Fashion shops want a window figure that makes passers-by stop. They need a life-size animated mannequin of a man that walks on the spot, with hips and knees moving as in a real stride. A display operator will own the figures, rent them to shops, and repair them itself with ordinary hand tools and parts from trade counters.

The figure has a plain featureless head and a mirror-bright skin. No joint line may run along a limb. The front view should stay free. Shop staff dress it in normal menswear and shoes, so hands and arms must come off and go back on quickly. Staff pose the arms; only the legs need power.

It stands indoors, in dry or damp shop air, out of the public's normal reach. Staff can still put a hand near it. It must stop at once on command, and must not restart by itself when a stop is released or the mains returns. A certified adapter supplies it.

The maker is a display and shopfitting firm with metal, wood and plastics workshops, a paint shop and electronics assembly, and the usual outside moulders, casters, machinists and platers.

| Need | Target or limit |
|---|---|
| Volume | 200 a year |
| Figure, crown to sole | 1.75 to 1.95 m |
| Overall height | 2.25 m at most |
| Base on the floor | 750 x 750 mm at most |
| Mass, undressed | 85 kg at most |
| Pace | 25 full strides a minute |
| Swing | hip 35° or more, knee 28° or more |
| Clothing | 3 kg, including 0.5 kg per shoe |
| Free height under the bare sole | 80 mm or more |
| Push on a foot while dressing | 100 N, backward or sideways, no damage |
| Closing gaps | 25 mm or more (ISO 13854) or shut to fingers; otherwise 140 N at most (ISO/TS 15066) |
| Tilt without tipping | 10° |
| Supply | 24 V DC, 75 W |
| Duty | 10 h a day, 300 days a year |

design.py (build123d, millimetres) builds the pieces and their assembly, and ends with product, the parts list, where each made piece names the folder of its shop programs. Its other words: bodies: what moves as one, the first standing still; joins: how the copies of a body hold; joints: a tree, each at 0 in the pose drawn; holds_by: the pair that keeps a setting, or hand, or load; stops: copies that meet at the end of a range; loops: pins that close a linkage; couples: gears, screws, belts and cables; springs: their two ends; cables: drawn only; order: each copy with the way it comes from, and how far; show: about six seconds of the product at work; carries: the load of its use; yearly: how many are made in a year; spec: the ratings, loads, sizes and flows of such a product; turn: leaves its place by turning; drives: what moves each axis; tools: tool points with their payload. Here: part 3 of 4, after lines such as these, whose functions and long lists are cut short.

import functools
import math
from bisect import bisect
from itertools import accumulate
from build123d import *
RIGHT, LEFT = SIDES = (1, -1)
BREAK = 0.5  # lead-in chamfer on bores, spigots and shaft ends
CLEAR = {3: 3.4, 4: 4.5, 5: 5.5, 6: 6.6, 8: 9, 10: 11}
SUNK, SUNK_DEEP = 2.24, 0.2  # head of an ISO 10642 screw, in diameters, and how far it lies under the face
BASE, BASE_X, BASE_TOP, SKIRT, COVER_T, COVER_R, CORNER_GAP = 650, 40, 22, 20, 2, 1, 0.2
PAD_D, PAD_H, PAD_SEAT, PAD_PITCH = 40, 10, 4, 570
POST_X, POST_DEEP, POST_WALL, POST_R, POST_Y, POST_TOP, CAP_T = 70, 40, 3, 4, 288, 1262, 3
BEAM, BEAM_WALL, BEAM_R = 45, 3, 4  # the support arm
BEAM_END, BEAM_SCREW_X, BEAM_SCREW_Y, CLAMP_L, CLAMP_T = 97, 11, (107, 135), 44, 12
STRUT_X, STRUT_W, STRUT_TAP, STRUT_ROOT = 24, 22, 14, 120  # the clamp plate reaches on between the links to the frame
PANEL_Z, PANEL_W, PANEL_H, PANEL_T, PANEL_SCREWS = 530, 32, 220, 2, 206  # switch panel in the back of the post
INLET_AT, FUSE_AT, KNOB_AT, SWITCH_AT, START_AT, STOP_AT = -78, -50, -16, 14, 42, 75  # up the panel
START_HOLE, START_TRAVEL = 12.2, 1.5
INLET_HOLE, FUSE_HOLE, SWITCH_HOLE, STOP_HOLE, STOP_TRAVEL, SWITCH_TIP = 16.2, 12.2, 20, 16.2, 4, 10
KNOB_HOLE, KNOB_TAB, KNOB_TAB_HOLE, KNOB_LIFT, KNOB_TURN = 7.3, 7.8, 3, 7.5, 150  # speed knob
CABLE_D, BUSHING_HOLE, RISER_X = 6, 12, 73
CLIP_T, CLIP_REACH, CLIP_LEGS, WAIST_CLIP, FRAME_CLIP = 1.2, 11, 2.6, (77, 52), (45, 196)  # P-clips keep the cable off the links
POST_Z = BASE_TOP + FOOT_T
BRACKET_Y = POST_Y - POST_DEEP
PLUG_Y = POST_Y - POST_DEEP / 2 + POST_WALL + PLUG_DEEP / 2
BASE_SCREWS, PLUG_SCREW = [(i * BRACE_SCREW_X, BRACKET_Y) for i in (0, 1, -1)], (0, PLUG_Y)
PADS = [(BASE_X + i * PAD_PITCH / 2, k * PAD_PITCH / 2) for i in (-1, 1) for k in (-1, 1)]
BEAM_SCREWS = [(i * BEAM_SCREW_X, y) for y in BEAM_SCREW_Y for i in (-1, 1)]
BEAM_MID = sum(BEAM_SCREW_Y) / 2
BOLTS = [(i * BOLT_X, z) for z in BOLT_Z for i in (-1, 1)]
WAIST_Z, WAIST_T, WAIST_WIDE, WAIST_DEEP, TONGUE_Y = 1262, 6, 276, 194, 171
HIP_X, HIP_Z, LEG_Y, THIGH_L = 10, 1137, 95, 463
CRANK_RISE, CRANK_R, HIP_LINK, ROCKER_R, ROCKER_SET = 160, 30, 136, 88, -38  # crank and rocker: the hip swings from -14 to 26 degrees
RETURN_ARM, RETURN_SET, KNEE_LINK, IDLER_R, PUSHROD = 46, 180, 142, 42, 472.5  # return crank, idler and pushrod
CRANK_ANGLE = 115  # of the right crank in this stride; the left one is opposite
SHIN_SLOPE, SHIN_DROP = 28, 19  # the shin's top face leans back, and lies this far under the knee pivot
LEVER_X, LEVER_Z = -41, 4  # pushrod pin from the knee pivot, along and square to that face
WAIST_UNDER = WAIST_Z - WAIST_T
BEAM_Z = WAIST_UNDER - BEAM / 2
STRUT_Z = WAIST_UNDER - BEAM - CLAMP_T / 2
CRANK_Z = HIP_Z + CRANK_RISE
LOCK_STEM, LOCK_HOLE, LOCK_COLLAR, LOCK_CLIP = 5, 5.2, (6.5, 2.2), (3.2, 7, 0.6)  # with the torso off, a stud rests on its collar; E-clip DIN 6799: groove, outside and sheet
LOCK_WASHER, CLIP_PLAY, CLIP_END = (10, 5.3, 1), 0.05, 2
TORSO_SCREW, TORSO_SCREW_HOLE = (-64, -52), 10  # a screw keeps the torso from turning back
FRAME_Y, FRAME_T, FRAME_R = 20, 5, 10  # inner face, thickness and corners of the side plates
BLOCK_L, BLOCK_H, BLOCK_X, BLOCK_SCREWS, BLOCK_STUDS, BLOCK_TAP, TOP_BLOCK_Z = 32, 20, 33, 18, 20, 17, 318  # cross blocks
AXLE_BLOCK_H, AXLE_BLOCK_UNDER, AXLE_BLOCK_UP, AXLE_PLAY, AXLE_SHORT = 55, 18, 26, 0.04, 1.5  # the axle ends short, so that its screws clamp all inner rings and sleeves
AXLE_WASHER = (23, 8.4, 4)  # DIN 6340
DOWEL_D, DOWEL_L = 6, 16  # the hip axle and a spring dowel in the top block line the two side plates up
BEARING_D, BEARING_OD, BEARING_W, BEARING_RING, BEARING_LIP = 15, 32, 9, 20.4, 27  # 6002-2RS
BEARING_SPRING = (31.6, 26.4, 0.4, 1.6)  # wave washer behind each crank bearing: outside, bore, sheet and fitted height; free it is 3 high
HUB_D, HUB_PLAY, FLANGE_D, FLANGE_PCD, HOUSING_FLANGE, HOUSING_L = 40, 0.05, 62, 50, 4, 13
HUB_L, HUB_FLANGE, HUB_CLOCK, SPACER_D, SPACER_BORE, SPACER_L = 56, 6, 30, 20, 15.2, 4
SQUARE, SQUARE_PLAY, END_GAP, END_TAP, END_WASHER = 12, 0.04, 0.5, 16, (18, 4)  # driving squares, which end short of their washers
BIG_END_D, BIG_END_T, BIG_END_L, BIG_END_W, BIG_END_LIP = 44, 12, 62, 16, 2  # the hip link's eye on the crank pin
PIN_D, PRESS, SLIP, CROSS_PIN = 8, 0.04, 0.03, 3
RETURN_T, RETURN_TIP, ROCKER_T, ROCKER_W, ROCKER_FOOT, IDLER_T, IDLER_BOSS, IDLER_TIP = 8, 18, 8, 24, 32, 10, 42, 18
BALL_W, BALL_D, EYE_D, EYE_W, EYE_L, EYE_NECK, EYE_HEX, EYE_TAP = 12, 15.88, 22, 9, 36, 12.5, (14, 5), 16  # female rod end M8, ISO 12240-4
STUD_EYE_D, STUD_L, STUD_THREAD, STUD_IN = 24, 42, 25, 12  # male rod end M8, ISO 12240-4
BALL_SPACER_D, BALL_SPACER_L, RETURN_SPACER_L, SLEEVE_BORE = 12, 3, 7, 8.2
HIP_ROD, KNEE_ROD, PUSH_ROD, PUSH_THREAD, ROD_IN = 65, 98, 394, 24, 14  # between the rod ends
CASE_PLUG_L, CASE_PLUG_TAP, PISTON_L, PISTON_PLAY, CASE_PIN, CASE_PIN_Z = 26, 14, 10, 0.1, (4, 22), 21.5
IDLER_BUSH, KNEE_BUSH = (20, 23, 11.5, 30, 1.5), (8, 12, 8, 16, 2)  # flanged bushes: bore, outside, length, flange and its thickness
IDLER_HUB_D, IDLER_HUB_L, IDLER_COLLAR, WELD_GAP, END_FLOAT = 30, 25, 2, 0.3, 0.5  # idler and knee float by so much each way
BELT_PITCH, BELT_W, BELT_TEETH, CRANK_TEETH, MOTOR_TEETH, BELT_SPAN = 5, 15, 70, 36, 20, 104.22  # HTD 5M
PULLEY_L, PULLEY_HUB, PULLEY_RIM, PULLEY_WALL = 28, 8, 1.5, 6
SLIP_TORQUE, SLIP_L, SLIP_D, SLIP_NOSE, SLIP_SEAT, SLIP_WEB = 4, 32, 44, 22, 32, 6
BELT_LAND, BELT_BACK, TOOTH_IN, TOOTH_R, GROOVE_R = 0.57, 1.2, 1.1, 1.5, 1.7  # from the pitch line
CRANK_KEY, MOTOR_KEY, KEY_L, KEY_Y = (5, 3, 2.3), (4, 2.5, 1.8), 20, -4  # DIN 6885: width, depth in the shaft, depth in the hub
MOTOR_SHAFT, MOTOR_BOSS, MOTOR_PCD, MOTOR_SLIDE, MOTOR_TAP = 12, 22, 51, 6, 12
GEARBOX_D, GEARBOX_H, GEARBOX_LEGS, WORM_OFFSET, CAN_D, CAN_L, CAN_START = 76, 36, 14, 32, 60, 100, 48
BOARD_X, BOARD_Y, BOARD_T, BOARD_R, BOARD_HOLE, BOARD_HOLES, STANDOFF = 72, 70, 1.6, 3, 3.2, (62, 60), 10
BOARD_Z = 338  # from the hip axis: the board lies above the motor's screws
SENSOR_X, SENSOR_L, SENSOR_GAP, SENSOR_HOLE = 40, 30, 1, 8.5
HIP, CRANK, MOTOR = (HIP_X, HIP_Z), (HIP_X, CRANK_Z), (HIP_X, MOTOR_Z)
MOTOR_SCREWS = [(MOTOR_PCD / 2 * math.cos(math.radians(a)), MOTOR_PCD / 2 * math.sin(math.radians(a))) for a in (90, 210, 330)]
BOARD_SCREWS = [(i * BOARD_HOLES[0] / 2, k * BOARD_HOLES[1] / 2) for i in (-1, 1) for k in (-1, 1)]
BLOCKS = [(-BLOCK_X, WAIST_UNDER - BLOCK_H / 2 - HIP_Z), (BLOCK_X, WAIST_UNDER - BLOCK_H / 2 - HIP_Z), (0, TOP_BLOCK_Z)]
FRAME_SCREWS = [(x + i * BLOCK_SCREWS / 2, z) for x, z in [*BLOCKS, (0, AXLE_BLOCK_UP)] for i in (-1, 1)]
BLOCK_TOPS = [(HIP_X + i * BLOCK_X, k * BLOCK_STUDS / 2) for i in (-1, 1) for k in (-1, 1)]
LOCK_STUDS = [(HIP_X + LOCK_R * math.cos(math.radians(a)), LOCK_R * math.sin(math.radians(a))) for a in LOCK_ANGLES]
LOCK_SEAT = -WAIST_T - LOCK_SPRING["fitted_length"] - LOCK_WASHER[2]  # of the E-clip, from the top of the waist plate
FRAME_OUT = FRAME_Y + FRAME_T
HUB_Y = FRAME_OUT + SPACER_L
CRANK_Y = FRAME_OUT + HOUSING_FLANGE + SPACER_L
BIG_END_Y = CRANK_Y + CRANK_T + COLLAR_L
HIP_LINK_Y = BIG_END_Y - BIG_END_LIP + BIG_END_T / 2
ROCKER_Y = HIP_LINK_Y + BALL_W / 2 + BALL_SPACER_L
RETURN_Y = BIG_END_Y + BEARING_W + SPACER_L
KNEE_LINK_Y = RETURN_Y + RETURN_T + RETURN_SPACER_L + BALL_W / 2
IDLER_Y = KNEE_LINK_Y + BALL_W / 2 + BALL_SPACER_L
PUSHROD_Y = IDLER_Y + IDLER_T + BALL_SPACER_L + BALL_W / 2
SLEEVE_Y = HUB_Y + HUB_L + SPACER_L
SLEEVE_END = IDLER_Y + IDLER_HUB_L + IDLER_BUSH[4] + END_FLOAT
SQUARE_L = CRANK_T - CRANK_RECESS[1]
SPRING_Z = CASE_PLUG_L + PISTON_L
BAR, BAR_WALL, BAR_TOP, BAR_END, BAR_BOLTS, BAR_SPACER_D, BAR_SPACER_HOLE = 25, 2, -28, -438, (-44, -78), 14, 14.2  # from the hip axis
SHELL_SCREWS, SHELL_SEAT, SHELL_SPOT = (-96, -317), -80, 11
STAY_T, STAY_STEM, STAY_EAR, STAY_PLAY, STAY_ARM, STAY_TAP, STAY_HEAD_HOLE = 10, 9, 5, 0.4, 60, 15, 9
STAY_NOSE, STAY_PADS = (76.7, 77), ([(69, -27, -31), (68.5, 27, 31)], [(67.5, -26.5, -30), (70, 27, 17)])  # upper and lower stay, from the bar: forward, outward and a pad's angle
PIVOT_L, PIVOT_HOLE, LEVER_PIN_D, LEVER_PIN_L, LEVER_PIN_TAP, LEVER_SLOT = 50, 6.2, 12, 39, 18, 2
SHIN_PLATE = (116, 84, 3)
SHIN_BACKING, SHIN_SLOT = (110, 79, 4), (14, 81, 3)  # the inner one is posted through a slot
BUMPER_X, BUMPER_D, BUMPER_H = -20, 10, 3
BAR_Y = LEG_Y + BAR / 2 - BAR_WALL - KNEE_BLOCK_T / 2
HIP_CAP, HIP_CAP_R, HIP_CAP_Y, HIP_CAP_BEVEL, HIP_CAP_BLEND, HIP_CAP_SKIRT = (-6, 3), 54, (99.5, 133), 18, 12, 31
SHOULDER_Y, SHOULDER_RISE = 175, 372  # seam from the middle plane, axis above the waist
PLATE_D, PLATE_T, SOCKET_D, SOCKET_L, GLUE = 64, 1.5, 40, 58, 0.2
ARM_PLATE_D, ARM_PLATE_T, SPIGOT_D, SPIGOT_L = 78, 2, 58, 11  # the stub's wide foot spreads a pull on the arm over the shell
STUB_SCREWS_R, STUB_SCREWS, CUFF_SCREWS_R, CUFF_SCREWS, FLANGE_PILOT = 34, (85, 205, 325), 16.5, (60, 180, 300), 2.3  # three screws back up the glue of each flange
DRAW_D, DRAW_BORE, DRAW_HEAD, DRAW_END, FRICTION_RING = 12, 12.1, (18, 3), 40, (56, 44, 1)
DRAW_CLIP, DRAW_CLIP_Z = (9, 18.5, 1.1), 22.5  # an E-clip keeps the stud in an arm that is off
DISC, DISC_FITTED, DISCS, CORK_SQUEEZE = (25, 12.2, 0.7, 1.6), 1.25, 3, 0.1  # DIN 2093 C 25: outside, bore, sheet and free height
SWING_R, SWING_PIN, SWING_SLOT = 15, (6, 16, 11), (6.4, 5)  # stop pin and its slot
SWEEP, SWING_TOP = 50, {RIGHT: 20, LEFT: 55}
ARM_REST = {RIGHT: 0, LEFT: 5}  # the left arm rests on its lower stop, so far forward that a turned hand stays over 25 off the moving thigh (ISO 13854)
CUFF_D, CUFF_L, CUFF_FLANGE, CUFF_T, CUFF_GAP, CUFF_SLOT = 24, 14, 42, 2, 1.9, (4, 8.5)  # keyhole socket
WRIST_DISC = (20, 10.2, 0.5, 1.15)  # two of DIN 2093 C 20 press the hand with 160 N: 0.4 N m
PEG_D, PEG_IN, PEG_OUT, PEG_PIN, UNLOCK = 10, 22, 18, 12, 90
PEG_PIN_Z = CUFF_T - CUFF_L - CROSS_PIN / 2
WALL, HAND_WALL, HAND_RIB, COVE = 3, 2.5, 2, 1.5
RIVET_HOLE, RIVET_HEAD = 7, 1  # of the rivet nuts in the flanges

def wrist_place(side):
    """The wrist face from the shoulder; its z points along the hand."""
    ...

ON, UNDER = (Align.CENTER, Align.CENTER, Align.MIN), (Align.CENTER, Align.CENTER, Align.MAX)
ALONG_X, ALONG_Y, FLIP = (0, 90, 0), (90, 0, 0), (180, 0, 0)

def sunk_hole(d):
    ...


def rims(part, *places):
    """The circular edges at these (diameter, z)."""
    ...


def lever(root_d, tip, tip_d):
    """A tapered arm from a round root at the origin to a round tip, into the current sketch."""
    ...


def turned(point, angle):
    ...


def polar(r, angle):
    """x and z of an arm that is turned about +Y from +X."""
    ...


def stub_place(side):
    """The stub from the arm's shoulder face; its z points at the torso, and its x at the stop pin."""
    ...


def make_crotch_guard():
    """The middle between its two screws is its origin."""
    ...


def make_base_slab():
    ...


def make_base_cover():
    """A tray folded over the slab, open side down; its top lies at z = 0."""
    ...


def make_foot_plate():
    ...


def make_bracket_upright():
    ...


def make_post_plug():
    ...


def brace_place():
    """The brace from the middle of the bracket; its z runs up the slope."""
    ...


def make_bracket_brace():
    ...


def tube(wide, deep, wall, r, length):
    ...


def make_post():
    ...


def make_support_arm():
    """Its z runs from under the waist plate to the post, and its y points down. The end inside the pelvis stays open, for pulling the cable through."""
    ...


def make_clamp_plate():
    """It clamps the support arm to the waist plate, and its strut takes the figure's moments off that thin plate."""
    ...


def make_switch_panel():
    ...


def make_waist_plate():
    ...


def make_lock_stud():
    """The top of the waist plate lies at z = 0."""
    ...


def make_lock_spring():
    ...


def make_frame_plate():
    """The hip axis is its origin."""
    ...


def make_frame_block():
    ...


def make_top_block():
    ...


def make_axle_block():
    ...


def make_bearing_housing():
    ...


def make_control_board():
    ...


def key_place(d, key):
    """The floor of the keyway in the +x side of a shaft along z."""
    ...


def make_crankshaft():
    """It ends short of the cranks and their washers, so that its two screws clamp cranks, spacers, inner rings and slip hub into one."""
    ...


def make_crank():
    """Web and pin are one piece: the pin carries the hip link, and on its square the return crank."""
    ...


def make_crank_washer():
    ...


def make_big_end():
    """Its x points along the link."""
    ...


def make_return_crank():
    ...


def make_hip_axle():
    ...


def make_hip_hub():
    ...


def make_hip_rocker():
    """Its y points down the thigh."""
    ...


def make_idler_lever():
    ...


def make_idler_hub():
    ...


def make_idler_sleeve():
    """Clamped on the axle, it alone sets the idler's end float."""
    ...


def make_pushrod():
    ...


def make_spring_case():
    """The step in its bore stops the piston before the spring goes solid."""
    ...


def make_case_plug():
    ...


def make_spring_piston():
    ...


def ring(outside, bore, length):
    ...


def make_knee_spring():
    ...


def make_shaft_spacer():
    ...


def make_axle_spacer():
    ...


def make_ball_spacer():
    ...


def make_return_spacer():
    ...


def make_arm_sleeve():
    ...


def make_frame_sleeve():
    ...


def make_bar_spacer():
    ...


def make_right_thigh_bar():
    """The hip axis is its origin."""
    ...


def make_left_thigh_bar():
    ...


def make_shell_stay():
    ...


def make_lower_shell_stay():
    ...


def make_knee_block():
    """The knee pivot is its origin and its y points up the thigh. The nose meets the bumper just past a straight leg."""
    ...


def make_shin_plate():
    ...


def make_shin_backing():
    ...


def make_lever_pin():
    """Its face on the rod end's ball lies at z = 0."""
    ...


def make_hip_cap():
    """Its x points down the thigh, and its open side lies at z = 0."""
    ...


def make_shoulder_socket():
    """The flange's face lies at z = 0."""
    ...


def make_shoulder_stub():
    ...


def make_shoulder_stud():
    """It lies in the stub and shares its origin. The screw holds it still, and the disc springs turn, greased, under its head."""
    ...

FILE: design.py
def make_wrist_cuff():
    with BuildPart() as cuff:
        Cylinder(CUFF_D / 2, CUFF_L, align=UNDER)
        Cylinder(CUFF_FLANGE / 2, CUFF_T, align=UNDER)
        Hole(PEG_D / 2)
        chamfer(rims(cuff, (PEG_D, 0), (CUFF_D, -CUFF_L)), BREAK)
        Box(CUFF_SLOT[1], CUFF_SLOT[0], CUFF_L, align=(Align.MIN, Align.CENTER, Align.MAX), mode=Mode.SUBTRACT)  # lets the peg's pin through
        with PolarLocations(CUFF_SCREWS_R, len(CUFF_SCREWS), CUFF_SCREWS[0]):
            sunk_hole(3)
    return cuff.part


def make_wrist_peg():
    """The wrist face lies at z = 0."""
    with BuildPart() as peg:
        with Locations((0, 0, PEG_IN)):
            Cylinder((PEG_D - HUB_PLAY) / 2, PEG_IN + PEG_OUT, align=UNDER)
        chamfer(peg.edges().filter_by(GeomType.CIRCLE), BREAK)
        with Locations(Location((0, 0, PEG_PIN_Z), ALONG_X)):
            Hole(CROSS_PIN / 2)
    return peg.part

# ---------------------------------------------------------------- Bought parts, to their catalogue sizes
CAP_HEAD, BUTTON_HEAD = {5: (8.5, 5, 4), 6: (10, 6, 5), 8: (13, 8, 6), 10: (16, 10, 8)}, {3: (5.7, 1.65, 2), 4: (7.6, 2.2, 2.5), 5: (9.5, 2.75, 3), 6: (10.5, 3.3, 4), 8: (14, 4.4, 5), 10: (17.5, 5.5, 6)}


def key_socket(across, deep, z):
    with BuildPart() as socket:
        with BuildSketch(Plane.XY.offset(z)):
            RegularPolygon(across / 2, 6, major_radius=False)
        extrude(amount=-deep)
    return socket.part


@functools.cache
def cap_screw(d, length):
    head, high, key = CAP_HEAD[d]
    with BuildPart() as screw:
        Cylinder(head / 2, high, align=ON)
        chamfer(rims(screw, (head, high)), d / 10)
        Cylinder(d / 2, length, align=UNDER)
        add(key_socket(key, high / 2, high), mode=Mode.SUBTRACT)
    return screw.part


@functools.cache
def button_screw(d, length):
    head, high, key = BUTTON_HEAD[d]
    with BuildPart() as screw:
        with BuildSketch(Plane.XZ):
            with BuildLine():
                Polyline((0.6 * key, high), (0, high), (0, -length), (d / 2, -length), (d / 2, 0), (head / 2, 0), (head / 2, high / 8))
                RadiusArc((0.6 * key, high), (head / 2, high / 8), 0.6 * head)
            make_face()
        revolve(axis=Axis.Z)
        add(key_socket(key, 0.6 * high, high), mode=Mode.SUBTRACT)
    return screw.part


@functools.cache
def sunk_screw(d, length):
    with BuildPart() as screw:
        Cone(d / 2, SUNK * d / 2, (SUNK - 1) * d / 2, align=UNDER)
        Cylinder(d / 2, length, align=UNDER)
        add(key_socket(0.6 * d, 0.4 * d, 0), mode=Mode.SUBTRACT)
    return screw.part


@functools.cache
def set_screw(d, length, point=0):
    with BuildPart() as screw:
        Cylinder(d / 2, length, align=UNDER)
        chamfer(rims(screw, (d, -length)), (d - point) / 2 if point else d / 6)
        add(key_socket(d / 2, d / 3, 0), mode=Mode.SUBTRACT)
    return screw.part


@functools.cache
def nut(d, across, high, collar=0):
    with BuildPart() as part:
        with BuildSketch():
            RegularPolygon(across / 2, 6, major_radius=False)
        extrude(amount=high - collar)
        Cylinder(across / 2 - 0.2, high, align=ON)
        Hole(d / 2)
    return part.part


def spring_pin(d, length, wall):
    """ISO 8752, as fitted; it is a few tenths larger when free."""
    with BuildPart() as pin:
        Cylinder(d / 2, length, align=UNDER)
        chamfer(pin.edges().filter_by(GeomType.CIRCLE), 1.2 * wall, wall / 2)
        Hole(d / 2 - wall)
        Box(0.12 * d, d, length, align=(Align.CENTER, Align.MAX, Align.MAX), mode=Mode.SUBTRACT)
    return pin.part


def e_clip(groove, outside, sheet):
    """DIN 6799; its mouth faces +x."""
    with BuildPart() as clip:
        with BuildSketch():
            Circle(outside / 2)
            Circle(groove / 2, mode=Mode.SUBTRACT)
            Rectangle(outside, 0.85 * groove, align=(Align.MIN, Align.CENTER), mode=Mode.SUBTRACT)
        extrude(amount=sheet)
    return clip.part


def make_bearing_spring():
    """Three waves, drawn a little higher than they sit."""
    outside, bore, sheet, high = BEARING_SPRING
    wave, turns = (high + 0.2 - sheet) / 2, [math.radians(a) for a in range(0, 360, 10)]
    edges = [Edge.make_spline([(d / 2 * math.cos(a), d / 2 * math.sin(a), wave + wave * math.cos(3 * a)) for a in turns], periodic=True) for d in (bore, outside)]
    with BuildPart() as washer:
        extrude(Face.make_surface_from_curves(*edges), sheet, dir=(0, 0, 1))
    return washer.part


def disc_spring(outside, bore, sheet, high):
    """Drawn at its free height."""
    with BuildPart() as disc:
        with BuildSketch(Plane.XZ):
            Polygon((outside / 2, 0), (outside / 2, sheet), (bore / 2, high), (bore / 2, high - sheet), align=None)
        revolve(axis=Axis.Z)
    return disc.part


def threaded_rod(length):
    with BuildPart() as rod:
        Cylinder(8 / 2, length, align=UNDER)
    return rod.part


def make_bumper():
    with BuildPart() as bumper:
        Cone(0.42 * BUMPER_D, BUMPER_D / 2, BUMPER_H, align=UNDER)
    return bumper.part


def make_knee_screw():
    """ISO 7379, shoulder 8 f9."""
    with BuildPart() as screw:
        Cylinder(13 / 2, 5.5, align=ON)
        chamfer(rims(screw, (13, 5.5)), BREAK)
        Cylinder((PIN_D - SLIP) / 2, PIVOT_L, align=UNDER)
        Cylinder(6 / 2, PIVOT_L + 11, align=UNDER)
        add(key_socket(4, 3.3, 5.5), mode=Mode.SUBTRACT)
    return screw.part


def flanged_bush(bore, outside, length, flange, thick):
    """The flange's underside lies at z = 0; the outside is s7, for a reamed hole."""
    with BuildPart() as bush:
        Cylinder((outside + PRESS) / 2, length - thick, align=UNDER)
        Cylinder(flange / 2, thick, align=ON)
        Hole(bore / 2)
    return bush.part


def make_rivet_nut():
    with BuildPart() as rivet:
        Cylinder(6.9 / 2, 12, align=UNDER)
        Cylinder(10 / 2, RIVET_HEAD, align=ON)
        Hole(5 / 2)
    return rivet.part


def make_rod_end():
    with BuildPart() as end:
        Cylinder(EYE_D / 2, EYE_W, rotation=ALONG_Y)
        fillet(end.edges().filter_by(GeomType.CIRCLE), 1.35)
        with BuildSketch(Plane.XY.offset(-EYE_L)):
            RegularPolygon(EYE_HEX[0] / 2, 6, major_radius=False)
        extrude(amount=EYE_HEX[1])
        with Locations((0, 0, -EYE_L)):
            Cylinder(EYE_NECK / 2, EYE_L - (BALL_D + EYE_D) / 4, align=ON)
            Cylinder(8 / 2, EYE_TAP, align=ON, mode=Mode.SUBTRACT)
        with Locations((0, EYE_W / 2), (0, -EYE_W / 2)):  # the race lies a little below the eye's faces
            Cylinder(8.86, 0.9, rotation=ALONG_Y, mode=Mode.SUBTRACT)
        Sphere(BALL_D / 2 + SLIP, mode=Mode.SUBTRACT)
    return end.part


def make_knee_rod_end():
    with BuildPart() as end:
        Cylinder(STUD_EYE_D / 2, EYE_W, rotation=ALONG_Y)
        fillet(end.edges().filter_by(GeomType.CIRCLE), 1.35)
        with Locations((0, 0, -STUD_L)):
            Cylinder(8 / 2, STUD_L - (BALL_D + STUD_EYE_D) / 4, align=ON)
        with Locations((0, EYE_W / 2), (0, -EYE_W / 2)):
            Cylinder(9.16, 0.9, rotation=ALONG_Y, mode=Mode.SUBTRACT)
        Sphere(BALL_D / 2 + SLIP, mode=Mode.SUBTRACT)
    return end.part


def make_rod_end_ball():
    with BuildPart() as ball:
        Sphere(BALL_D / 2)
        Box(BALL_D + 1, BALL_W, BALL_D + 1, mode=Mode.INTERSECT)
        Cylinder(PIN_D / 2, BALL_W, rotation=ALONG_Y, mode=Mode.SUBTRACT)
    return ball.part


def parallel_key(key):
    with BuildPart() as part:
        with BuildSketch():
            SlotOverall(KEY_L, key[0])
        extrude(amount=key[0])
        chamfer(part.edges().filter_by(Plane.XY), 0.3)
    return part.part


def pitch_radius(teeth):
    return teeth * BELT_PITCH / (2 * math.pi)


def toothed_rim(teeth, width):
    with BuildPart() as rim:
        with BuildSketch(Plane.XY.offset(-PULLEY_HUB / 2)):
            Circle(pitch_radius(teeth) - BELT_LAND)
            with PolarLocations(pitch_radius(teeth) - TOOTH_IN, teeth):
                Circle(GROOVE_R, mode=Mode.SUBTRACT)
        extrude(amount=width / 2, both=True)
    return rim.part


def make_motor_pulley():
    """Its two flanges guide the belt."""
    with BuildPart() as wheel:
        add(toothed_rim(MOTOR_TEETH, PULLEY_L - PULLEY_HUB))
        with Locations((0, 0, -PULLEY_L / 2), (0, 0, PULLEY_L / 2 - PULLEY_HUB - PULLEY_RIM)):
            Cylinder(pitch_radius(MOTOR_TEETH) - BELT_LAND + 2.5, PULLEY_RIM, align=ON)
        Cylinder(MOTOR_SHAFT / 2 + PULLEY_WALL, PULLEY_L)
        Hole(MOTOR_SHAFT / 2)
        Box(MOTOR_SHAFT / 2 + MOTOR_KEY[2], MOTOR_KEY[0], PULLEY_L, align=(Align.MIN, Align.CENTER, Align.CENTER), mode=Mode.SUBTRACT)
        with Locations((0, 0, (PULLEY_L - PULLEY_HUB) / 2)):
            Cylinder(5 / 2, MOTOR_SHAFT / 2 + PULLEY_WALL, rotation=ALONG_X, align=ON, mode=Mode.SUBTRACT)
    return wheel.part


def make_crank_pulley():
    """It has no flanges, so it slides into the slack belt. Its web lies between the slip hub's linings."""
    with BuildPart() as wheel:
        add(toothed_rim(CRANK_TEETH, PULLEY_L - PULLEY_HUB - 2 * PULLEY_RIM))
        Hole(SLIP_D / 2 + 1)
        with Locations((0, 0, -PULLEY_HUB / 2)):
            Cylinder(SLIP_D / 2 + 1, SLIP_WEB)
        Hole(SLIP_SEAT / 2)
    return wheel.part


def make_slip_hub():
    """Flange, two linings, pressure ring, disc springs and setting nut, drawn as one"""
    with BuildPart() as hub:
        Cylinder(SLIP_NOSE / 2, SLIP_L)
        with Locations((0, 0, -PULLEY_HUB / 2)):
            Cylinder(SLIP_D / 2, SLIP_WEB + 12)
            Cylinder(SLIP_D / 2, SLIP_WEB, mode=Mode.SUBTRACT)
        Cylinder((SLIP_SEAT - HUB_PLAY) / 2, SLIP_L - 6)
        with BuildSketch(Plane.XY.offset(SLIP_L / 2 - 3)):
            RegularPolygon(36 / 2, 6, major_radius=False)
        extrude(amount=-7)
        Hole(BEARING_D / 2)
        Box(BEARING_D / 2 + CRANK_KEY[2], CRANK_KEY[0], SLIP_L, align=(Align.MIN, Align.CENTER, Align.CENTER), mode=Mode.SUBTRACT)
    return hub.part


def belt_tooth(count):
    """Where a tooth stands on the pitch line, and the way out there. The first one lies in the groove at the bottom of the crank pulley."""
    big, small = pitch_radius(CRANK_TEETH), pitch_radius(MOTOR_TEETH)
    lean = math.asin((big - small) / BELT_SPAN)
    run = (count * BELT_PITCH + big * (math.pi / 2 + lean + math.radians(CRANK_ANGLE % (360 / CRANK_TEETH)))) % (BELT_TEETH * BELT_PITCH)
    way, centre, r = -lean, (0, 0), big
    for radius, wrap, goal in ((big, math.pi + 2 * lean, (0, -BELT_SPAN)), (small, math.pi - 2 * lean, (0, 0))):
        step = min(run / radius, wrap)
        way, run, r = way + step, run - step * radius, radius
        if run < BELT_SPAN * math.cos(lean) or radius == small:
            break
        run, centre = run - BELT_SPAN * math.cos(lean), goal
    x, y = turned((r - TOOTH_IN, run), math.degrees(way))
    return (centre[0] + x, centre[1] + y), math.degrees(way)


def make_belt():
    """Round the crank pulley at its origin; its y points down."""
    with BuildPart() as belt:
        with BuildSketch():
            lever(2 * (pitch_radius(CRANK_TEETH) + BELT_BACK), (0, -BELT_SPAN), 2 * (pitch_radius(MOTOR_TEETH) + BELT_BACK))
            with BuildSketch(mode=Mode.SUBTRACT):
                lever(2 * (pitch_radius(CRANK_TEETH) - BELT_LAND), (0, -BELT_SPAN), 2 * (pitch_radius(MOTOR_TEETH) - BELT_LAND))
            with Locations(*[belt_tooth(k)[0] for k in range(BELT_TEETH)]):
                Circle(TOOTH_R)
        extrude(amount=BELT_W / 2, both=True)
    return belt.part


def make_gearmotor():
    """Its three feet lie on z = 0, the shaft points along +z and the motor stands along +y."""
    middle = -GEARBOX_LEGS - GEARBOX_H / 2
    with BuildPart() as motor:
        with Locations((0, 0, middle)):
            Cylinder(GEARBOX_D / 2, GEARBOX_H)
        fillet(motor.edges().filter_by(GeomType.CIRCLE), 4)
        with Locations(Location((-WORM_OFFSET, CAN_START, middle), (-90, 0, 0))):
            Cylinder(CAN_D / 2, CAN_L, align=ON)
            fillet(motor.edges().filter_by(GeomType.CIRCLE).sort_by(Axis.Y)[-1], 8)
            Cone(MOTOR_BOSS / 2, CAN_D / 2 - 4, CAN_START / 3, align=UNDER)
            Cylinder(MOTOR_BOSS / 2, CAN_START + GEARBOX_D / 3, align=UNDER)  # the worm lies in here
        Cylinder(MOTOR_BOSS / 2, -middle, align=UNDER)
        Cylinder(MOTOR_BOSS / 2, FRAME_T, align=ON)
        Hole(MOTOR_SHAFT / 2 + SLIP, -middle)
        with Locations(*MOTOR_SCREWS):
            Cylinder(7, -middle, align=UNDER)
            Cylinder(6 / 2, MOTOR_TAP, align=UNDER, mode=Mode.SUBTRACT)
    return motor.part


def make_gearmotor_shaft():
    with BuildPart() as shaft:
        with Locations((0, 0, PULLEY_L / 2)):
            Cylinder(MOTOR_SHAFT / 2, PULLEY_L / 2 + FRAME_OUT + GEARBOX_LEGS + GEARBOX_H / 2, align=UNDER)
        chamfer(shaft.edges().filter_by(GeomType.CIRCLE), BREAK)
        with BuildSketch(key_place(MOTOR_SHAFT, MOTOR_KEY)):
            SlotOverall(KEY_L, MOTOR_KEY[0])
        extrude(amount=MOTOR_KEY[1], mode=Mode.SUBTRACT)
    return shaft.part


def make_rubber_foot():
    with BuildPart() as foot:
        Cone(PAD_D / 2 - 2, PAD_D / 2, PAD_H, align=ON)
        with Locations(Rot(*FLIP)):
            CounterBoreHole(CLEAR[6] / 2, 8, PAD_H - PAD_SEAT)
    return foot.part


def make_post_cap():
    with BuildPart() as cap:
        with BuildSketch():
            RectangleRounded(POST_X, POST_DEEP, POST_R)
        extrude(amount=CAP_T)
        chamfer(cap.edges().group_by(Axis.Z)[-1], BREAK)
        with Locations((0, 0, -12)):
            add(tube(POST_X - 2 * (POST_WALL - PRESS), POST_DEEP - 2 * (POST_WALL - PRESS), 2, 3, 12))
    return cap.part


def cable_bushing(wall):
    """Its barbed tongues snap behind the wall."""
    r, long = BUSHING_HOLE / 2 - 0.05, wall + 4
    with BuildPart() as bushing:
        with BuildSketch(Plane.XZ):
            Polygon((r - 1.2, 1.5), (r - 1.2, -long), (r - 0.3, -long), (r + 0.45, -wall - 0.1), (r, -wall - 0.1), (r, 0), (r + 1.5, 0), (r + 1.5, 1.5), align=None)
        revolve(axis=Axis.Z)
        for angle in (45, -45):
            Box(2 * BUSHING_HOLE, 1, long, rotation=(0, 0, angle), align=UNDER, mode=Mode.SUBTRACT)
    return bushing.part


def make_cable_clip():
    """The cable runs along y, and the screw stands at +x."""
    r = CABLE_D / 2 + CLIP_T
    with BuildPart() as clip:
        with BuildSketch(Plane.XZ):
            with Locations((0, r)):
                Circle(r)
            Rectangle(CLIP_REACH + 5, CLIP_LEGS, align=Align.MIN)
            with Locations((0, r)):
                Circle(CABLE_D / 2, mode=Mode.SUBTRACT)
            with Locations((0, CLIP_T)):
                Rectangle(CLIP_REACH + 5, CLIP_LEGS - 2 * CLIP_T, align=Align.MIN, mode=Mode.SUBTRACT)
        extrude(amount=5, both=True)
        with Locations((CLIP_REACH, 0)):
            Hole(4.4 / 2)
    return clip.part


def make_standoff():
    with BuildPart() as standoff:
        Cylinder(3.25, STANDOFF, align=ON)
        chamfer(standoff.edges().filter_by(GeomType.CIRCLE), 0.44)
        with BuildSketch():
            RegularPolygon(5.5 / 2, 6, major_radius=False, rotation=30)
        extrude(amount=STANDOFF, mode=Mode.INTERSECT)
        Cylinder(1.18, 0.75, align=UNDER)
        with Locations((0, 0, -0.75)):
            Cylinder(3 / 2, 5.25, align=UNDER)
        chamfer(rims(standoff, (3, -6)), 0.3)
        with Locations((0, 0, STANDOFF)):
            Hole(3 / 2, 6)
    return standoff.part


def make_power_inlet_nut():
    with BuildPart() as part:
        with BuildSketch(Plane.XY.offset(PANEL_T)):
            RegularPolygon(18 / 2, 6, major_radius=False)
            Circle(16.08 / 2, mode=Mode.SUBTRACT)
        extrude(amount=2)
    return part.part


def make_stop_nut():
    with BuildPart() as part:
        with BuildSketch(Plane.XY.offset(-PANEL_T)):
            Circle(20 / 2)
            with PolarLocations(20 / 2, 12):
                Circle(1, mode=Mode.SUBTRACT)
            Circle(16 / 2, mode=Mode.SUBTRACT)
        extrude(amount=-4)
    return part.part


def make_power_inlet():
    """GX16 socket; the back of the panel lies at z = 0."""
    with BuildPart() as inlet:
        with Locations((0, 0, -7.5)):
            Cylinder(16 / 2, 19, align=ON)
        Cylinder(19 / 2, 2.5, align=UNDER)
        with Locations((0, 0, 1)):
            Cylinder(13.2 / 2, 11, align=ON, mode=Mode.SUBTRACT)
            with Locations((0, 13.2 / 2)):  # slot for the plug's key
                Box(2.2, 1.2, 11, align=ON, mode=Mode.SUBTRACT)
        with Locations((-3.8, 0, -12), (3.8, 0, -12)):
            Cylinder(1, 21.5, align=ON)
    return inlet.part


def make_fuse_holder():
    with BuildPart() as holder:
        Cylinder(15 / 2, 3, align=ON)
        Cylinder(12 / 2, 9, align=ON)
        with Locations((0, 0, 9)):
            Box(1.2, 12, 3, mode=Mode.SUBTRACT)
        Cylinder(12 / 2, 10, align=UNDER)
        Cylinder(10.5 / 2, 26, align=UNDER)
        with Locations((0, -3.5, -26), (0, 3.5, -26)):
            Box(4.8, 0.5, 7, align=UNDER)
    return holder.part


def make_speed_pot():
    """The back of the panel lies at z = 0."""
    with BuildPart() as pot:
        Cylinder(16.5 / 2, 8.5, align=UNDER)
        Cylinder(7 / 2, 7, align=ON)
        with Locations((0, -6.25, -2.6)):
            Box(14, 12.5, 1.4)
        with Locations(*[(x, -8.75, -3.55) for x in (-5, 0, 5)]):
            Box(2.2, 17.5, 0.5)
        with Locations((KNOB_TAB, 0, 0.5)):
            Box(0.9, 2.4, 2)
        with Locations((0, 0, -1.5)):
            Cylinder(3.06, 9, align=ON, mode=Mode.SUBTRACT)
    return pot.part


def make_speed_pot_nut():
    with BuildPart() as part:
        with Locations((0, 0, PANEL_T)):
            Cylinder(11.6 / 2, 0.5, align=ON)
        with BuildSketch(Plane.XY.offset(PANEL_T + 0.5)):
            RegularPolygon(10 / 2, 6, major_radius=False)
        extrude(amount=2)
        Hole(7.06 / 2)
    return part.part


def d_shaft(start, end):
    with BuildPart() as shaft:
        with Locations((0, 0, start)):
            Cylinder(6 / 2, end - start, align=ON)
        with Locations((0, 1.5, 10)):
            Box(6, 3, end, align=(Align.CENTER, Align.MIN, Align.MIN), mode=Mode.SUBTRACT)
    return shaft.part


def make_speed_knob():
    with BuildPart() as knob:
        with BuildSketch():
            Circle(15 / 2)
            with PolarLocations(7.75, 18, 10):
                Circle(0.9, mode=Mode.SUBTRACT)
        extrude(amount=16)
        Cylinder(12 / 2, 2.5, align=ON, mode=Mode.SUBTRACT)
        add(Pos(0, 0, -KNOB_LIFT) * d_shaft(KNOB_LIFT, KNOB_LIFT + 13), mode=Mode.SUBTRACT)
    return knob.part


def make_switch_body():
    r = SWITCH_HOLE / 2 - 0.15
    with BuildPart() as body:
        Cylinder(23 / 2, 2, align=ON)
        fillet(rims(body, (23, 2)), 1)
        Cylinder(r, 14, align=UNDER)
        with BuildSketch(Plane.XZ):  # sprung wings
            Polygon((0, -PANEL_T), (0, -13), (r - 0.2, -13), (r + 0.9, -PANEL_T - 0.4), (r + 0.15, -PANEL_T), align=None)
            mirror(about=Plane.YZ)
        extrude(amount=2.5, both=True)
        Sphere(8.5, mode=Mode.SUBTRACT)
        with Locations((0, -3.5, -14), (0, 3.5, -14)):
            Box(4.8, 0.8, 8, align=UNDER)
    return body.part


def make_switch_rocker():
    with BuildPart() as rocker:
        with Locations(Rot(SWITCH_TIP, 0, 0)):
            Sphere(8.3)
            with Locations((0, 0, -4)):
                Box(20, 20, 8, align=UNDER, mode=Mode.SUBTRACT)
            for way, edge in ((1, Align.MIN), (-1, Align.MAX)):
                with Locations(Location((0, 0, 1.8), (way * SWITCH_TIP, 0, 0))):
                    Box(24, 24, 16, align=(Align.CENTER, edge, Align.MIN), mode=Mode.SUBTRACT)
    return rocker.part


def make_start_body():
    with BuildPart() as body:
        Cylinder(14 / 2, 1.5, align=ON)
        chamfer(rims(body, (14, 1.5)), 0.8)
        Cylinder(12 / 2, 12, align=UNDER)
        Cylinder(10 / 2, 18, align=UNDER)
        with Locations((-2.5, 0, -18), (2.5, 0, -18)):
            Box(0.5, 2.2, 5, align=UNDER)
        with Locations((0, 0, 1.5)):
            Hole(9.2 / 2, 2.6 + START_TRAVEL)
    return body.part


def make_start_button():
    with BuildPart() as button:
        with Locations((0, 0, -1)):
            Cylinder(9 / 2, 2.8, align=ON)
        fillet(rims(button, (9, 1.8)), 0.25)
    return button.part


def make_start_nut():
    with BuildPart() as part:
        with BuildSketch(Plane.XY.offset(-PANEL_T)):
            RegularPolygon(14 / 2, 6, major_radius=False)
            Circle(12.08 / 2, mode=Mode.SUBTRACT)
        extrude(amount=-3)
    return part.part


def make_stop_body():
    with BuildPart() as body:
        Cylinder(20 / 2, 5, align=ON)
        fillet(rims(body, (20, 5)), 1.2)
        Cylinder(16 / 2, 9.5, align=UNDER)
        with Locations((0, 0, 5)):
            Hole(13.4 / 2, STOP_TRAVEL + 1)
    return body.part


def make_stop_head():
    with BuildPart() as head:
        with Locations((0, 0, 13)):
            Cylinder(30 / 2, 14, align=ON)
        fillet(rims(head, (30, 27)), 7)
        fillet(rims(head, (30, 13)), 1.5)
        with Locations((0, 0, 4.2)):
            Cylinder(13.1 / 2, 10, align=ON)
    return head.part


def make_stop_contacts():
    with BuildPart() as contacts:
        with Locations((0, 0, -9.5)):
            Box(20, 20, 6, align=UNDER)
            fillet(contacts.edges().filter_by(Axis.Z), 2)
            Box(17.3, 17.8, 18.5, align=UNDER)
        with Locations((0, -6.7, -28), (0, 6.7, -28)):
            Box(2.8, 0.5, 6, align=UNDER)
    return contacts.part


# ---------------------------------------------------------------- The stride and the places that follow from it
def reach(start, r, angle):
    return tuple(a + b for a, b in zip(start, polar(r, angle)))


def heading(start, end):
    return math.degrees(math.atan2(start[1] - end[1], end[0] - start[0]))


def meet(pivot, r, pin, link, way):
    """The angle of a lever whose tip is linked to a pin."""
    gap = math.dist(pivot, pin)
    return heading(pivot, pin) + way * math.degrees(math.acos((r * r + gap * gap - link * link) / (2 * r * gap)))


def outward(side, at, y, angle=0):
    """A place at (x, z), y from the middle plane, whose z points away from that plane."""
    x, z = polar(1, angle)
    return Location(Plane((at[0], side * y, at[1]), x_dir=(x, 0, z), z_dir=(0, side, 0)))


def inward(side, at, y, angle=0):
    return outward(-side, at, -y, angle)


class Limbs:
    """One side's linkage, leg and arm."""

    def __init__(self, side):
        self.side, self.name = side, "right" if side == RIGHT else "left"
        self.crank = CRANK_ANGLE + 90 - 90 * side
        self.crank_pin = reach(CRANK, CRANK_R, self.crank)
        self.return_pin = reach(self.crank_pin, RETURN_ARM, self.crank + RETURN_SET)
        self.hip = meet(HIP, ROCKER_R, self.crank_pin, HIP_LINK, 1) - ROCKER_SET
        self.rocker_pin = reach(HIP, ROCKER_R, self.hip + ROCKER_SET)
        self.idler = meet(HIP, IDLER_R, self.return_pin, KNEE_LINK, -1)
        self.idler_pin = reach(HIP, IDLER_R, self.idler)
        self.knee = self.down(THIGH_L)
        lever_r, lever_angle = math.hypot(LEVER_X, LEVER_Z), meet(self.knee, math.hypot(LEVER_X, LEVER_Z), self.idler_pin, PUSHROD, -1)
        self.lever_pin = reach(self.knee, lever_r, lever_angle)
        self.thigh = Pos(HIP_X, side * LEG_Y, HIP_Z) * Rot(0, self.hip, 0)
        self.bar = self.thigh * Pos(0, side * (BAR_Y - LEG_Y), 0)
        self.stays = [self.bar * Location((0, 0, z), (0, -90, 0)) for z in SHELL_SCREWS]
        self.ribs = [self.bar * Location(Plane((0, 0, z), x_dir=(-1, 0, 0), z_dir=(0, 0, -side))) for z in SHELL_SCREWS]
        self.shin_top = Pos(self.knee[0], side * LEG_Y, self.knee[1]) * Rot(0, lever_angle - heading((0, 0), (LEVER_X, LEVER_Z)), 0)
        self.shin = self.shin_top * Rot(0, -SHIN_SLOPE, 0)
        self.shin_plates = [self.shin_top * Location((0, 0, z), (90 - 90 * side, 0, 0)) for z in (SHIN_PLATE[2] / 2 - SHIN_DROP, -SHIN_DROP - WALL - SHIN_BACKING[2] / 2)]
        self.cap = self.thigh * outward(side, HIP_CAP, HIP_CAP_Y[0] - LEG_Y, 90)
        self.links = [(self.crank_pin, self.rocker_pin, HIP_LINK_Y), (self.return_pin, self.idler_pin, KNEE_LINK_Y), (self.idler_pin, self.lever_pin, PUSHROD_Y)]
        self.eyes = [outward(side, a, y, heading(a, b)) for top, foot, y in self.links for a, b in ((top, foot), (foot, top))]
        self.case = self.eyes[5] * Location((STUD_L - STUD_IN, 0, 0), ALONG_X)
        self.square_ends = [outward(side, CRANK, CRANK_Y + SQUARE_L), outward(side, self.crank_pin, RETURN_Y + RETURN_T)]
        self.socket = outward(side, SHOULDER, SHOULDER_Y + PLATE_T)
        self.arm = Pos(0, side * (SHOULDER_Y + PLATE_T + FRICTION_RING[2] + ARM_PLATE_T), SHOULDER[1]) * Rot(0, ARM_REST[side], 0)
        self.stub, self.swing = self.arm * stub_place(side), [SWING_TOP[side] - ARM_REST[side] - k for k in (SWEEP, 0)]
        self.wrist = self.arm * wrist_place(side)

    def down(self, depth):
        return reach(HIP, depth, 90 + self.hip)

    def out(self, at, y, angle=0):
        return outward(self.side, at, y, angle)

    def back(self, at, y, angle=0):
        return inward(self.side, at, y, angle)

    def rod(self, link, length):
        """A rod along -z, screwed into the upper end of a link."""
        return self.eyes[2 * link] * Location(((EYE_L if link else BIG_END_L) - ROD_IN + length, 0, 0), ALONG_X)

    def flat(self, at, y, thick, angle):
        """A flat lever that both sides share; it begins y from the middle plane."""
        return outward(RIGHT, at, self.side * (y + thick / 2) - thick / 2, angle)


SHOULDER = (0, WAIST_Z + SHOULDER_RISE)
R, L = BOTH = Limbs(RIGHT), Limbs(LEFT)
BEARINGS_Y = (HUB_Y, HUB_Y + HUB_L - BEARING_W)
CRANKSHAFT = R.out(CRANK, 0, CRANK_ANGLE)
MOTOR_SHAFT_AT = R.out(MOTOR, 0, belt_tooth(BELT_TEETH // 2)[1])
GEARMOTOR = R.out(MOTOR, -FRAME_OUT, 180)
BOARD = R.out((HIP_X, HIP_Z + BOARD_Z), FRAME_OUT + STANDOFF, 180)
SENSOR = (HIP_X + SENSOR_X, CRANK_Z)
PANEL = Location(Plane((POST_X / 2, POST_Y, PANEL_Z), x_dir=(0, 1, 0), z_dir=(1, 0, 0)))
INLET, FUSE, SWITCH, START, STOP = (PANEL * Pos(0, y, PANEL_T) for y in (INLET_AT, FUSE_AT, SWITCH_AT, START_AT, STOP_AT))
KNOB = PANEL * Pos(0, KNOB_AT, 0)
STRUT = (STRUT_X, STRUT_Z)
PELVIS_AT, HIP_AT = Pos(0, 0, WAIST_UNDER), Pos(HIP_X, 0, HIP_Z)
CLIPS = [Location((*WAIST_CLIP, WAIST_UNDER), (0, 180, 0)), R.out((HIP_X + FRAME_CLIP[0], HIP_Z + FRAME_CLIP[1]), FRAME_OUT, 180)]  # at their screws

if __name__ == "__main__":
    foot, brace, frame_plate, frame_block, housing = make_rubber_foot(), make_bracket_brace(), make_frame_plate(), make_frame_block(), make_bearing_housing()
    inner_ring, outer_ring = ring(BEARING_RING, BEARING_D, BEARING_W), ring(BEARING_OD, BEARING_RING, BEARING_W)
    crank, big_end, return_crank, hub, rocker, idler = make_crank(), make_big_end(), make_return_crank(), make_hip_hub(), make_hip_rocker(), make_idler_lever()
    shaft_spacer, axle_spacer, ball_spacer, bar_spacer, return_spacer = make_shaft_spacer(), make_axle_spacer(), make_ball_spacer(), make_bar_spacer(), make_return_spacer()
    rod_end, knee_rod_end, ball, pushrod, knee_block, lever_pin = make_rod_end(), make_knee_rod_end(), make_rod_end_ball(), make_pushrod(), make_knee_block(), make_lever_pin()
    case, case_plug, piston, knee_spring, stay, lower_stay = make_spring_case(), make_case_plug(), make_spring_piston(), make_knee_spring(), make_shell_stay(), make_lower_shell_stay()
    idler_hub, idler_sleeve, bearing_spring, dowel, guard, stud, disc = make_idler_hub(), make_idler_sleeve(), make_bearing_spring(), spring_pin(DOWEL_D, DOWEL_L, 1.2), make_crotch_guard(), make_shoulder_stud(), disc_spring(*DISC)
    friction_ring = ring(*FRICTION_RING[:2], FRICTION_RING[2] + CORK_SQUEEZE)
    socket, stub, cuff, peg, standoff, rivet_nut, knee_screw = make_shoulder_socket(), make_shoulder_stub(), make_wrist_cuff(), make_wrist_peg(), make_standoff(), make_rivet_nut(), make_knee_screw()
    idler_bush, knee_bush, bumper = flanged_bush(*IDLER_BUSH), flanged_bush(*KNEE_BUSH), make_bumper()
    m6_washer, m8_washer, m10_washer, crank_washer, axle_washer, wrist_disc = ring(12, 6.4, 1.6), ring(16, 8.4, 1.6), ring(20, 10.5, 2), make_crank_washer(), ring(*AXLE_WASHER), disc_spring(*WRIST_DISC)
    arm_sleeve, hip_rod, knee_rod, clip, m4_washer, tube_bushing = make_arm_sleeve(), threaded_rod(HIP_ROD), threaded_rod(KNEE_ROD), make_cable_clip(), ring(9, 4.3, 0.8), cable_bushing(BEAM_WALL)
    case_pin, stop_pin, wrist_pin = spring_pin(*CASE_PIN, 0.8), spring_pin(*SWING_PIN[:2], 1.2), spring_pin(CROSS_PIN, PEG_PIN, 0.6)
    lock_stud, lock_spring, lock_washer, lock_clip, stud_clip = make_lock_stud(), make_lock_spring(), ring(*LOCK_WASHER), e_clip(*LOCK_CLIP), e_clip(*DRAW_CLIP)
    hip_cap, top_plate, backing = make_hip_cap(), make_shin_plate(), make_shin_backing()
    assembly = Compound(children=[
        Pos(BASE_X, 0, PAD_H) * make_base_slab(),  # Base slab-1
        Pos(BASE_X, 0, BASE_TOP) * make_base_cover(),  # Base cover-1
        *[Pos(x, y, 0) * foot for x, y in PADS],  # Rubber foot
        *[Location((x, y, PAD_H - PAD_SEAT), FLIP) * button_screw(6, 12) for x, y in PADS],  # Foot screw
        *[Location((x, y, PAD_H + SUNK_DEEP), FLIP) * sunk_screw(10, 30) for x, y in BASE_SCREWS],  # Base screw
        Location((*PLUG_SCREW, PAD_H), FLIP) * m10_washer,  # Plug washer-1

        Location((*PLUG_SCREW, PAD_H - 2), FLIP) * button_screw(10, 35),  # Plug screw-1
        Pos(0, POST_Y - POST_DEEP / 2, BASE_TOP) * make_foot_plate(),  # Foot plate-1
        Pos(0, BRACKET_Y, POST_Z) * make_bracket_upright(),  # Bracket upright-1
        *[Location((0, BRACKET_Y, 0), (0, 0, angle)) * brace_place() * brace for angle in (0, 180)],  # Bracket brace
        Pos(0, PLUG_Y, POST_Z) * make_post_plug(),  # Post plug-1
        Pos(0, POST_Y, POST_Z) * make_post(),  # Post-1
        *[R.back(at, BRACKET_Y - POST_DEEP / 2) * m10_washer for at in BOLTS],  # Post washer
        *[R.back(at, BRACKET_Y - POST_DEEP / 2 - 2) * cap_screw(10, 65) for at in BOLTS],  # Post bolt
        Pos(0, POST_Y, POST_TOP - CAP_T) * make_post_cap(),  # Post cap-1
        R.out((0, BEAM_Z), BEAM_END) * make_support_arm(),  # Support arm-1
        *[Pos(x, y, WAIST_UNDER - BEAM + BEAM_WALL) * arm_sleeve for x, y in BEAM_SCREWS],  # Arm sleeve
        Location((BEAM / 2, BEAM_MID, BEAM_Z), ALONG_X) * tube_bushing,  # Cable bushing-1
        R.out((0, BEAM_Z), POST_Y - POST_DEEP / 2 + POST_WALL) * tube_bushing,  # Cable bushing-2
        PANEL * make_switch_panel(),  # Switch panel-1
        *[PANEL * Pos(0, k * PANEL_SCREWS / 2, PANEL_T) * button_screw(3, 6) for k in (-1, 1)],  # Panel screw
        INLET * Pos(0, 0, -PANEL_T) * make_power_inlet(),  # Power inlet-1
        INLET * Pos(0, 0, -PANEL_T) * make_power_inlet_nut(),  # Power inlet nut-1
        FUSE * make_fuse_holder(),  # Fuse holder-1
        FUSE * Pos(0, 0, -PANEL_T - 3) * nut(12, 15, 3),  # Fuse holder nut-1
        KNOB * make_speed_pot(),  # Speed pot-1
        KNOB * d_shaft(-1.4, 20),  # Speed pot shaft-1
        KNOB * make_speed_pot_nut(),  # Speed pot nut-1
        KNOB * Pos(0, 0, KNOB_LIFT) * make_speed_knob(),  # Speed knob-1
        SWITCH * make_switch_body(),  # Power switch-1
        SWITCH * make_switch_rocker(),  # Power switch rocker-1
        START * make_start_body(),  # Start switch-1
        START * make_start_button(),  # Start button-1
        START * make_start_nut(),  # Start switch nut-1
        STOP * make_stop_body(),  # Emergency stop-1
        STOP * make_stop_head(),  # Emergency stop head-1
        STOP * make_stop_nut(),  # Emergency stop nut-1
        STOP * make_stop_contacts(),  # Emergency stop contacts-1

        Pos(0, 0, WAIST_UNDER) * make_waist_plate(),  # Waist plate-1
        Pos(RISER_X, 0, WAIST_Z) * cable_bushing(WAIST_T),  # Waist bushing-1
        Pos(0, 0, STRUT_Z - CLAMP_T / 2) * make_clamp_plate(),  # Clamp plate-1
        *[Pos(x, y, WAIST_Z - SUNK_DEEP) * sunk_screw(8, 60) for x, y in BEAM_SCREWS],  # Arm bolt
        L.out(STRUT, -FRAME_Y) * make_frame_sleeve(),  # Frame sleeve-1
        L.out(STRUT, FRAME_OUT) * cap_screw(8, 60),  # Strut bolt-1
        *[place * Pos(-CLIP_REACH, 0, 0) * clip for place in CLIPS],  # Cable clip
        *[place * Pos(0, 0, CLIP_LEGS) * m4_washer for place in CLIPS],  # Clip washer
        *[place * Pos(0, 0, CLIP_LEGS + 0.8) * button_screw(4, 8) for place in CLIPS],  # Clip screw
        Location((*TORSO_SCREW, WAIST_UNDER), FLIP) * cap_screw(6, 12),  # Torso screw-1
        *[Pos(x, y, WAIST_Z) * lock_stud for x, y in LOCK_STUDS],  # Lock stud
        *[Location((x, y, WAIST_UNDER), FLIP) * lock_spring for x, y in LOCK_STUDS],  # Lock spring
        *[Pos(x, y, WAIST_Z + LOCK_SEAT) * lock_washer for x, y in LOCK_STUDS],  # Lock washer
        *[Location((x, y, WAIST_Z + LOCK_SEAT), FLIP) * lock_clip for x, y in LOCK_STUDS],  # Lock clip
        *[Pos(HIP_X + x, 0, HIP_Z + z) * frame_block for x, z in BLOCKS[:2]],  # Frame block
        Pos(HIP_X, 0, HIP_Z + TOP_BLOCK_Z) * make_top_block(),  # Top block-1
        *[s.out((HIP_X, HIP_Z + TOP_BLOCK_Z), FRAME_OUT) * dowel for s in BOTH],  # Frame dowel
        HIP_AT * make_axle_block(),  # Axle block-1
        *[L.out(HIP, y) * frame_plate for y in (-FRAME_OUT, FRAME_Y)],  # Frame plate
        *[s.out((HIP_X + x, HIP_Z + z), FRAME_OUT) * button_screw(6, 20) for s in BOTH for x, z in FRAME_SCREWS],  # Frame screw
        *[Pos(x, y, WAIST_Z) * button_screw(6, 20) for x, y in BLOCK_TOPS],  # Block screw
        *[s.out(CRANK, FRAME_OUT + HOUSING_FLANGE, -90) * housing for s in BOTH],  # Bearing housing
        *[s.out(reach(CRANK, FLANGE_PCD / 2, a), FRAME_OUT + HOUSING_FLANGE) * button_screw(5, 10) for s in BOTH for a in (-90, 30, 150)],  # Housing screw
        *[s.out(CRANK, FRAME_OUT + HOUSING_FLANGE - BEARING_W - BEARING_SPRING[3]) * bearing_spring for s in BOTH],  # Bearing spring
        *[s.out(CRANK, FRAME_OUT + HOUSING_FLANGE - BEARING_W) * outer_ring for s in BOTH],  # Crank bearing outer ring
        *[s.out(CRANK, FRAME_OUT + HOUSING_FLANGE - BEARING_W) * inner_ring for s in BOTH],  # Crank bearing inner ring

        GEARMOTOR * make_gearmotor(),  # Gearmotor-1
        MOTOR_SHAFT_AT * make_gearmotor_shaft(),  # Gearmotor shaft-1
        *[GEARMOTOR * Pos(x, y, FRAME_T) * m6_washer for x, y in MOTOR_SCREWS],  # Motor washer
        *[GEARMOTOR * Pos(x, y, FRAME_T + 1.6) * button_screw(6, 16) for x, y in MOTOR_SCREWS],  # Motor screw
        MOTOR_SHAFT_AT * key_place(MOTOR_SHAFT, MOTOR_KEY).location * parallel_key(MOTOR_KEY),  # Motor key-1
        MOTOR_SHAFT_AT * make_motor_pulley(),  # Motor pulley-1
        MOTOR_SHAFT_AT * Location((MOTOR_SHAFT / 2 + PULLEY_WALL, 0, (PULLEY_L - PULLEY_HUB) / 2), ALONG_X) * set_screw(5, PULLEY_WALL),  # Pulley screw-1
        CRANKSHAFT * make_crankshaft(),  # Crankshaft-1
        CRANKSHAFT * key_place(BEARING_D, CRANK_KEY).location * parallel_key(CRANK_KEY),  # Crank key-1
        CRANKSHAFT * make_slip_hub(),  # Slip hub-1
        CRANKSHAFT * make_crank_pulley(),  # Crank pulley-1
        R.out(CRANK, -PULLEY_HUB / 2) * make_belt(),  # Belt-1
        R.out(SENSOR, CRANK_Y - SENSOR_GAP) * threaded_rod(SENSOR_L),  # Park sensor-1
        *[place * nut(8, 13, 4) for place in (R.out(SENSOR, FRAME_OUT, 90), R.back(SENSOR, FRAME_Y, 90))],  # Sensor nut
        *[BOARD * Pos(x, y, -STANDOFF) * standoff for x, y in BOARD_SCREWS],  # Standoff
        BOARD * make_control_board(),  # Control board-1
        *[BOARD * Pos(x, y, BOARD_T) * button_screw(3, 6) for x, y in BOARD_SCREWS],  # Board screw

        *[s.out(at, y - SPACER_L) * shaft_spacer for s in BOTH for at, y in ((CRANK, CRANK_Y), (HIP, SLEEVE_Y), (s.crank_pin, RETURN_Y), (CRANK, FRAME_Y), (HIP, HUB_Y))],  # Shaft spacer
        *[s.out(CRANK, CRANK_Y, s.crank) * crank for s in BOTH],  # Crank
        *[place * crank_washer for s in BOTH for place in s.square_ends],  # Crank washer
        *[place * Pos(0, 0, END_WASHER[1] - SUNK_DEEP) * sunk_screw(6, 16) for s in BOTH for place in s.square_ends],  # Crank screw
        *[s.flat(s.crank_pin, RETURN_Y, RETURN_T, s.crank) * return_crank for s in BOTH],  # Return crank
        *[s.eyes[0] * Pos(0, 0, -BIG_END_T / 2) * big_end for s in BOTH],  # Big end
        *[s.out(s.crank_pin, BIG_END_Y) * outer_ring for s in BOTH],  # Link bearing outer ring
        *[s.out(s.crank_pin, BIG_END_Y) * inner_ring for s in BOTH],  # Link bearing inner ring
        *[eye * Rot(0, -90, 90) * rod_end for s in BOTH for eye in s.eyes[1:5]],  # Rod end
        *[eye * Rot(0, -90, 90) * ball for s in BOTH for eye in s.eyes[1:5]],  # Rod end ball
        *[s.eyes[5] * Rot(0, -90, 90) * knee_rod_end for s in BOTH],  # Knee rod end
        *[s.eyes[5] * Rot(0, -90, 90) * ball for s in BOTH],  # Knee rod end ball
        *[eye * Location((at, 0, 0), (0, 90, 90)) * nut(8, 13, 4) for s in BOTH for eye, at in zip(s.eyes, (BIG_END_L, *[EYE_L] * 4, STUD_L - STUD_IN - 4))],  # Rod nut
        *[s.rod(0, HIP_ROD) * hip_rod for s in BOTH],  # Hip link
        *[s.rod(1, KNEE_ROD) * knee_rod for s in BOTH],  # Knee link
        *[s.rod(2, PUSH_ROD) * Pos(0, 0, -PUSH_ROD) * pushrod for s in BOTH],  # Pushrod
        *[s.case * case for s in BOTH],  # Spring case
        *[s.case * case_plug for s in BOTH],  # Case plug
        *[s.case * Location((0, -CASE_PIN[1] / 2, CASE_PIN_Z), ALONG_Y) * case_pin for s in BOTH],  # Case pin
        *[s.case * Pos(0, 0, CASE_PLUG_L) * piston for s in BOTH],  # Spring piston
        *[s.case * Pos(0, 0, SPRING_Z) * knee_spring for s in BOTH],  # Knee spring
        *[s.out(at, y - BALL_SPACER_L) * ball_spacer for s in BOTH for at, y in ((s.rocker_pin, ROCKER_Y), (s.idler_pin, IDLER_Y), (s.idler_pin, PUSHROD_Y - BALL_W / 2))],  # Ball spacer
        *[s.out(s.return_pin, RETURN_Y + RETURN_T) * return_spacer for s in BOTH],  # Return spacer
        *[place * m8_washer for s in BOTH for place in (s.back(s.rocker_pin, HIP_LINK_Y - BALL_W / 2), s.out(s.return_pin, KNEE_LINK_Y + BALL_W / 2))],  # Link washer
        *[s.back(s.rocker_pin, HIP_LINK_Y - BALL_W / 2 - 1.6) * button_screw(8, 25) for s in BOTH],  # Link screw
        *[s.out(s.return_pin, KNEE_LINK_Y + BALL_W / 2 + 1.6) * button_screw(8, 30) for s in BOTH],  # Return screw

        R.out(HIP, 0) * make_hip_axle(),  # Hip axle-1
        Location((HIP_X, 0, HIP_Z - (BEARING_D - AXLE_PLAY) / 2 - 10), FLIP) * set_screw(6, 10),  # Axle set screw-1
        *[s.out(HIP, HUB_Y + BEARING_W) * axle_spacer for s in BOTH],  # Axle spacer
        *[s.out(HIP, HUB_Y, s.hip + HUB_CLOCK) * hub for s in BOTH],  # Hip hub
        *[s.out(HIP, y) * outer_ring for s in BOTH for y in BEARINGS_Y],  # Hip bearing outer ring
        *[s.out(HIP, y) * inner_ring for s in BOTH for y in BEARINGS_Y],  # Hip bearing inner ring
        *[s.flat(HIP, ROCKER_Y, ROCKER_T, s.hip) * rocker for s in BOTH],  # Hip rocker
        *[s.back(reach(HIP, FLANGE_PCD / 2, s.hip + HUB_CLOCK + a), ROCKER_Y - HUB_FLANGE) * button_screw(5, 12) for s in BOTH for a in (0, 120, 240)],  # Hub screw
        *[s.out(HIP, IDLER_Y, s.idler) * idler for s in BOTH],  # Idler lever
        *[s.out(HIP, IDLER_Y) * idler_hub for s in BOTH],  # Idler hub
        *[place * idler_bush for s in BOTH for place in (s.back(HIP, IDLER_Y), s.out(HIP, IDLER_Y + IDLER_HUB_L))],  # Idler bush
        *[s.out(HIP, SLEEVE_Y) * idler_sleeve for s in BOTH],  # Idler sleeve
        *[s.out(s.idler_pin, PUSHROD_Y + BALL_W / 2) * button_screw(8, 50) for s in BOTH],  # Idler bolt
        *[s.back(s.idler_pin, KNEE_LINK_Y - BALL_W / 2) * nut(8, 13, 9.2, 2.4) for s in BOTH],  # Idler nut
        *[s.out(HIP, SLEEVE_END) * axle_washer for s in BOTH],  # Axle washer
        *[s.out(HIP, SLEEVE_END + AXLE_WASHER[2]) * button_screw(8, 16) for s in BOTH],  # Axle screw

        R.bar * make_right_thigh_bar(),  # Right thigh bar-1
        L.bar * make_left_thigh_bar(),  # Left thigh bar-1
        *[s.out(s.down(-z), ROCKER_Y + ROCKER_T) * bar_spacer for s in BOTH for z in BAR_BOLTS],  # Bar spacer
        *[s.out(s.down(-z), BAR_Y + BAR / 2) * cap_screw(8, 45) for s in BOTH for z in BAR_BOLTS],  # Bar bolt
        *[s.ribs[0] * Pos(0, 0, -STAY_T / 2) * stay for s in BOTH],  # Shell stay
        *[s.ribs[1] * Pos(0, 0, -STAY_T / 2) * lower_stay for s in BOTH],  # Lower shell stay
        *[place * Location((0, 0, BAR / 2 - BAR_WALL), FLIP) * cap_screw(5, 12) for s in BOTH for place in s.stays],  # Stay bolt
        *[rib * Location((u, v), angle) * Rot(0, -90, 0) * bumper for s in BOTH for rib, pads in zip(s.ribs, STAY_PADS) for u, v, angle in pads],  # Shell cushion
        *[place * Pos(0, 0, -SHELL_SEAT) * button_screw(5, 16) for s in BOTH for place in s.stays],  # Shell screw
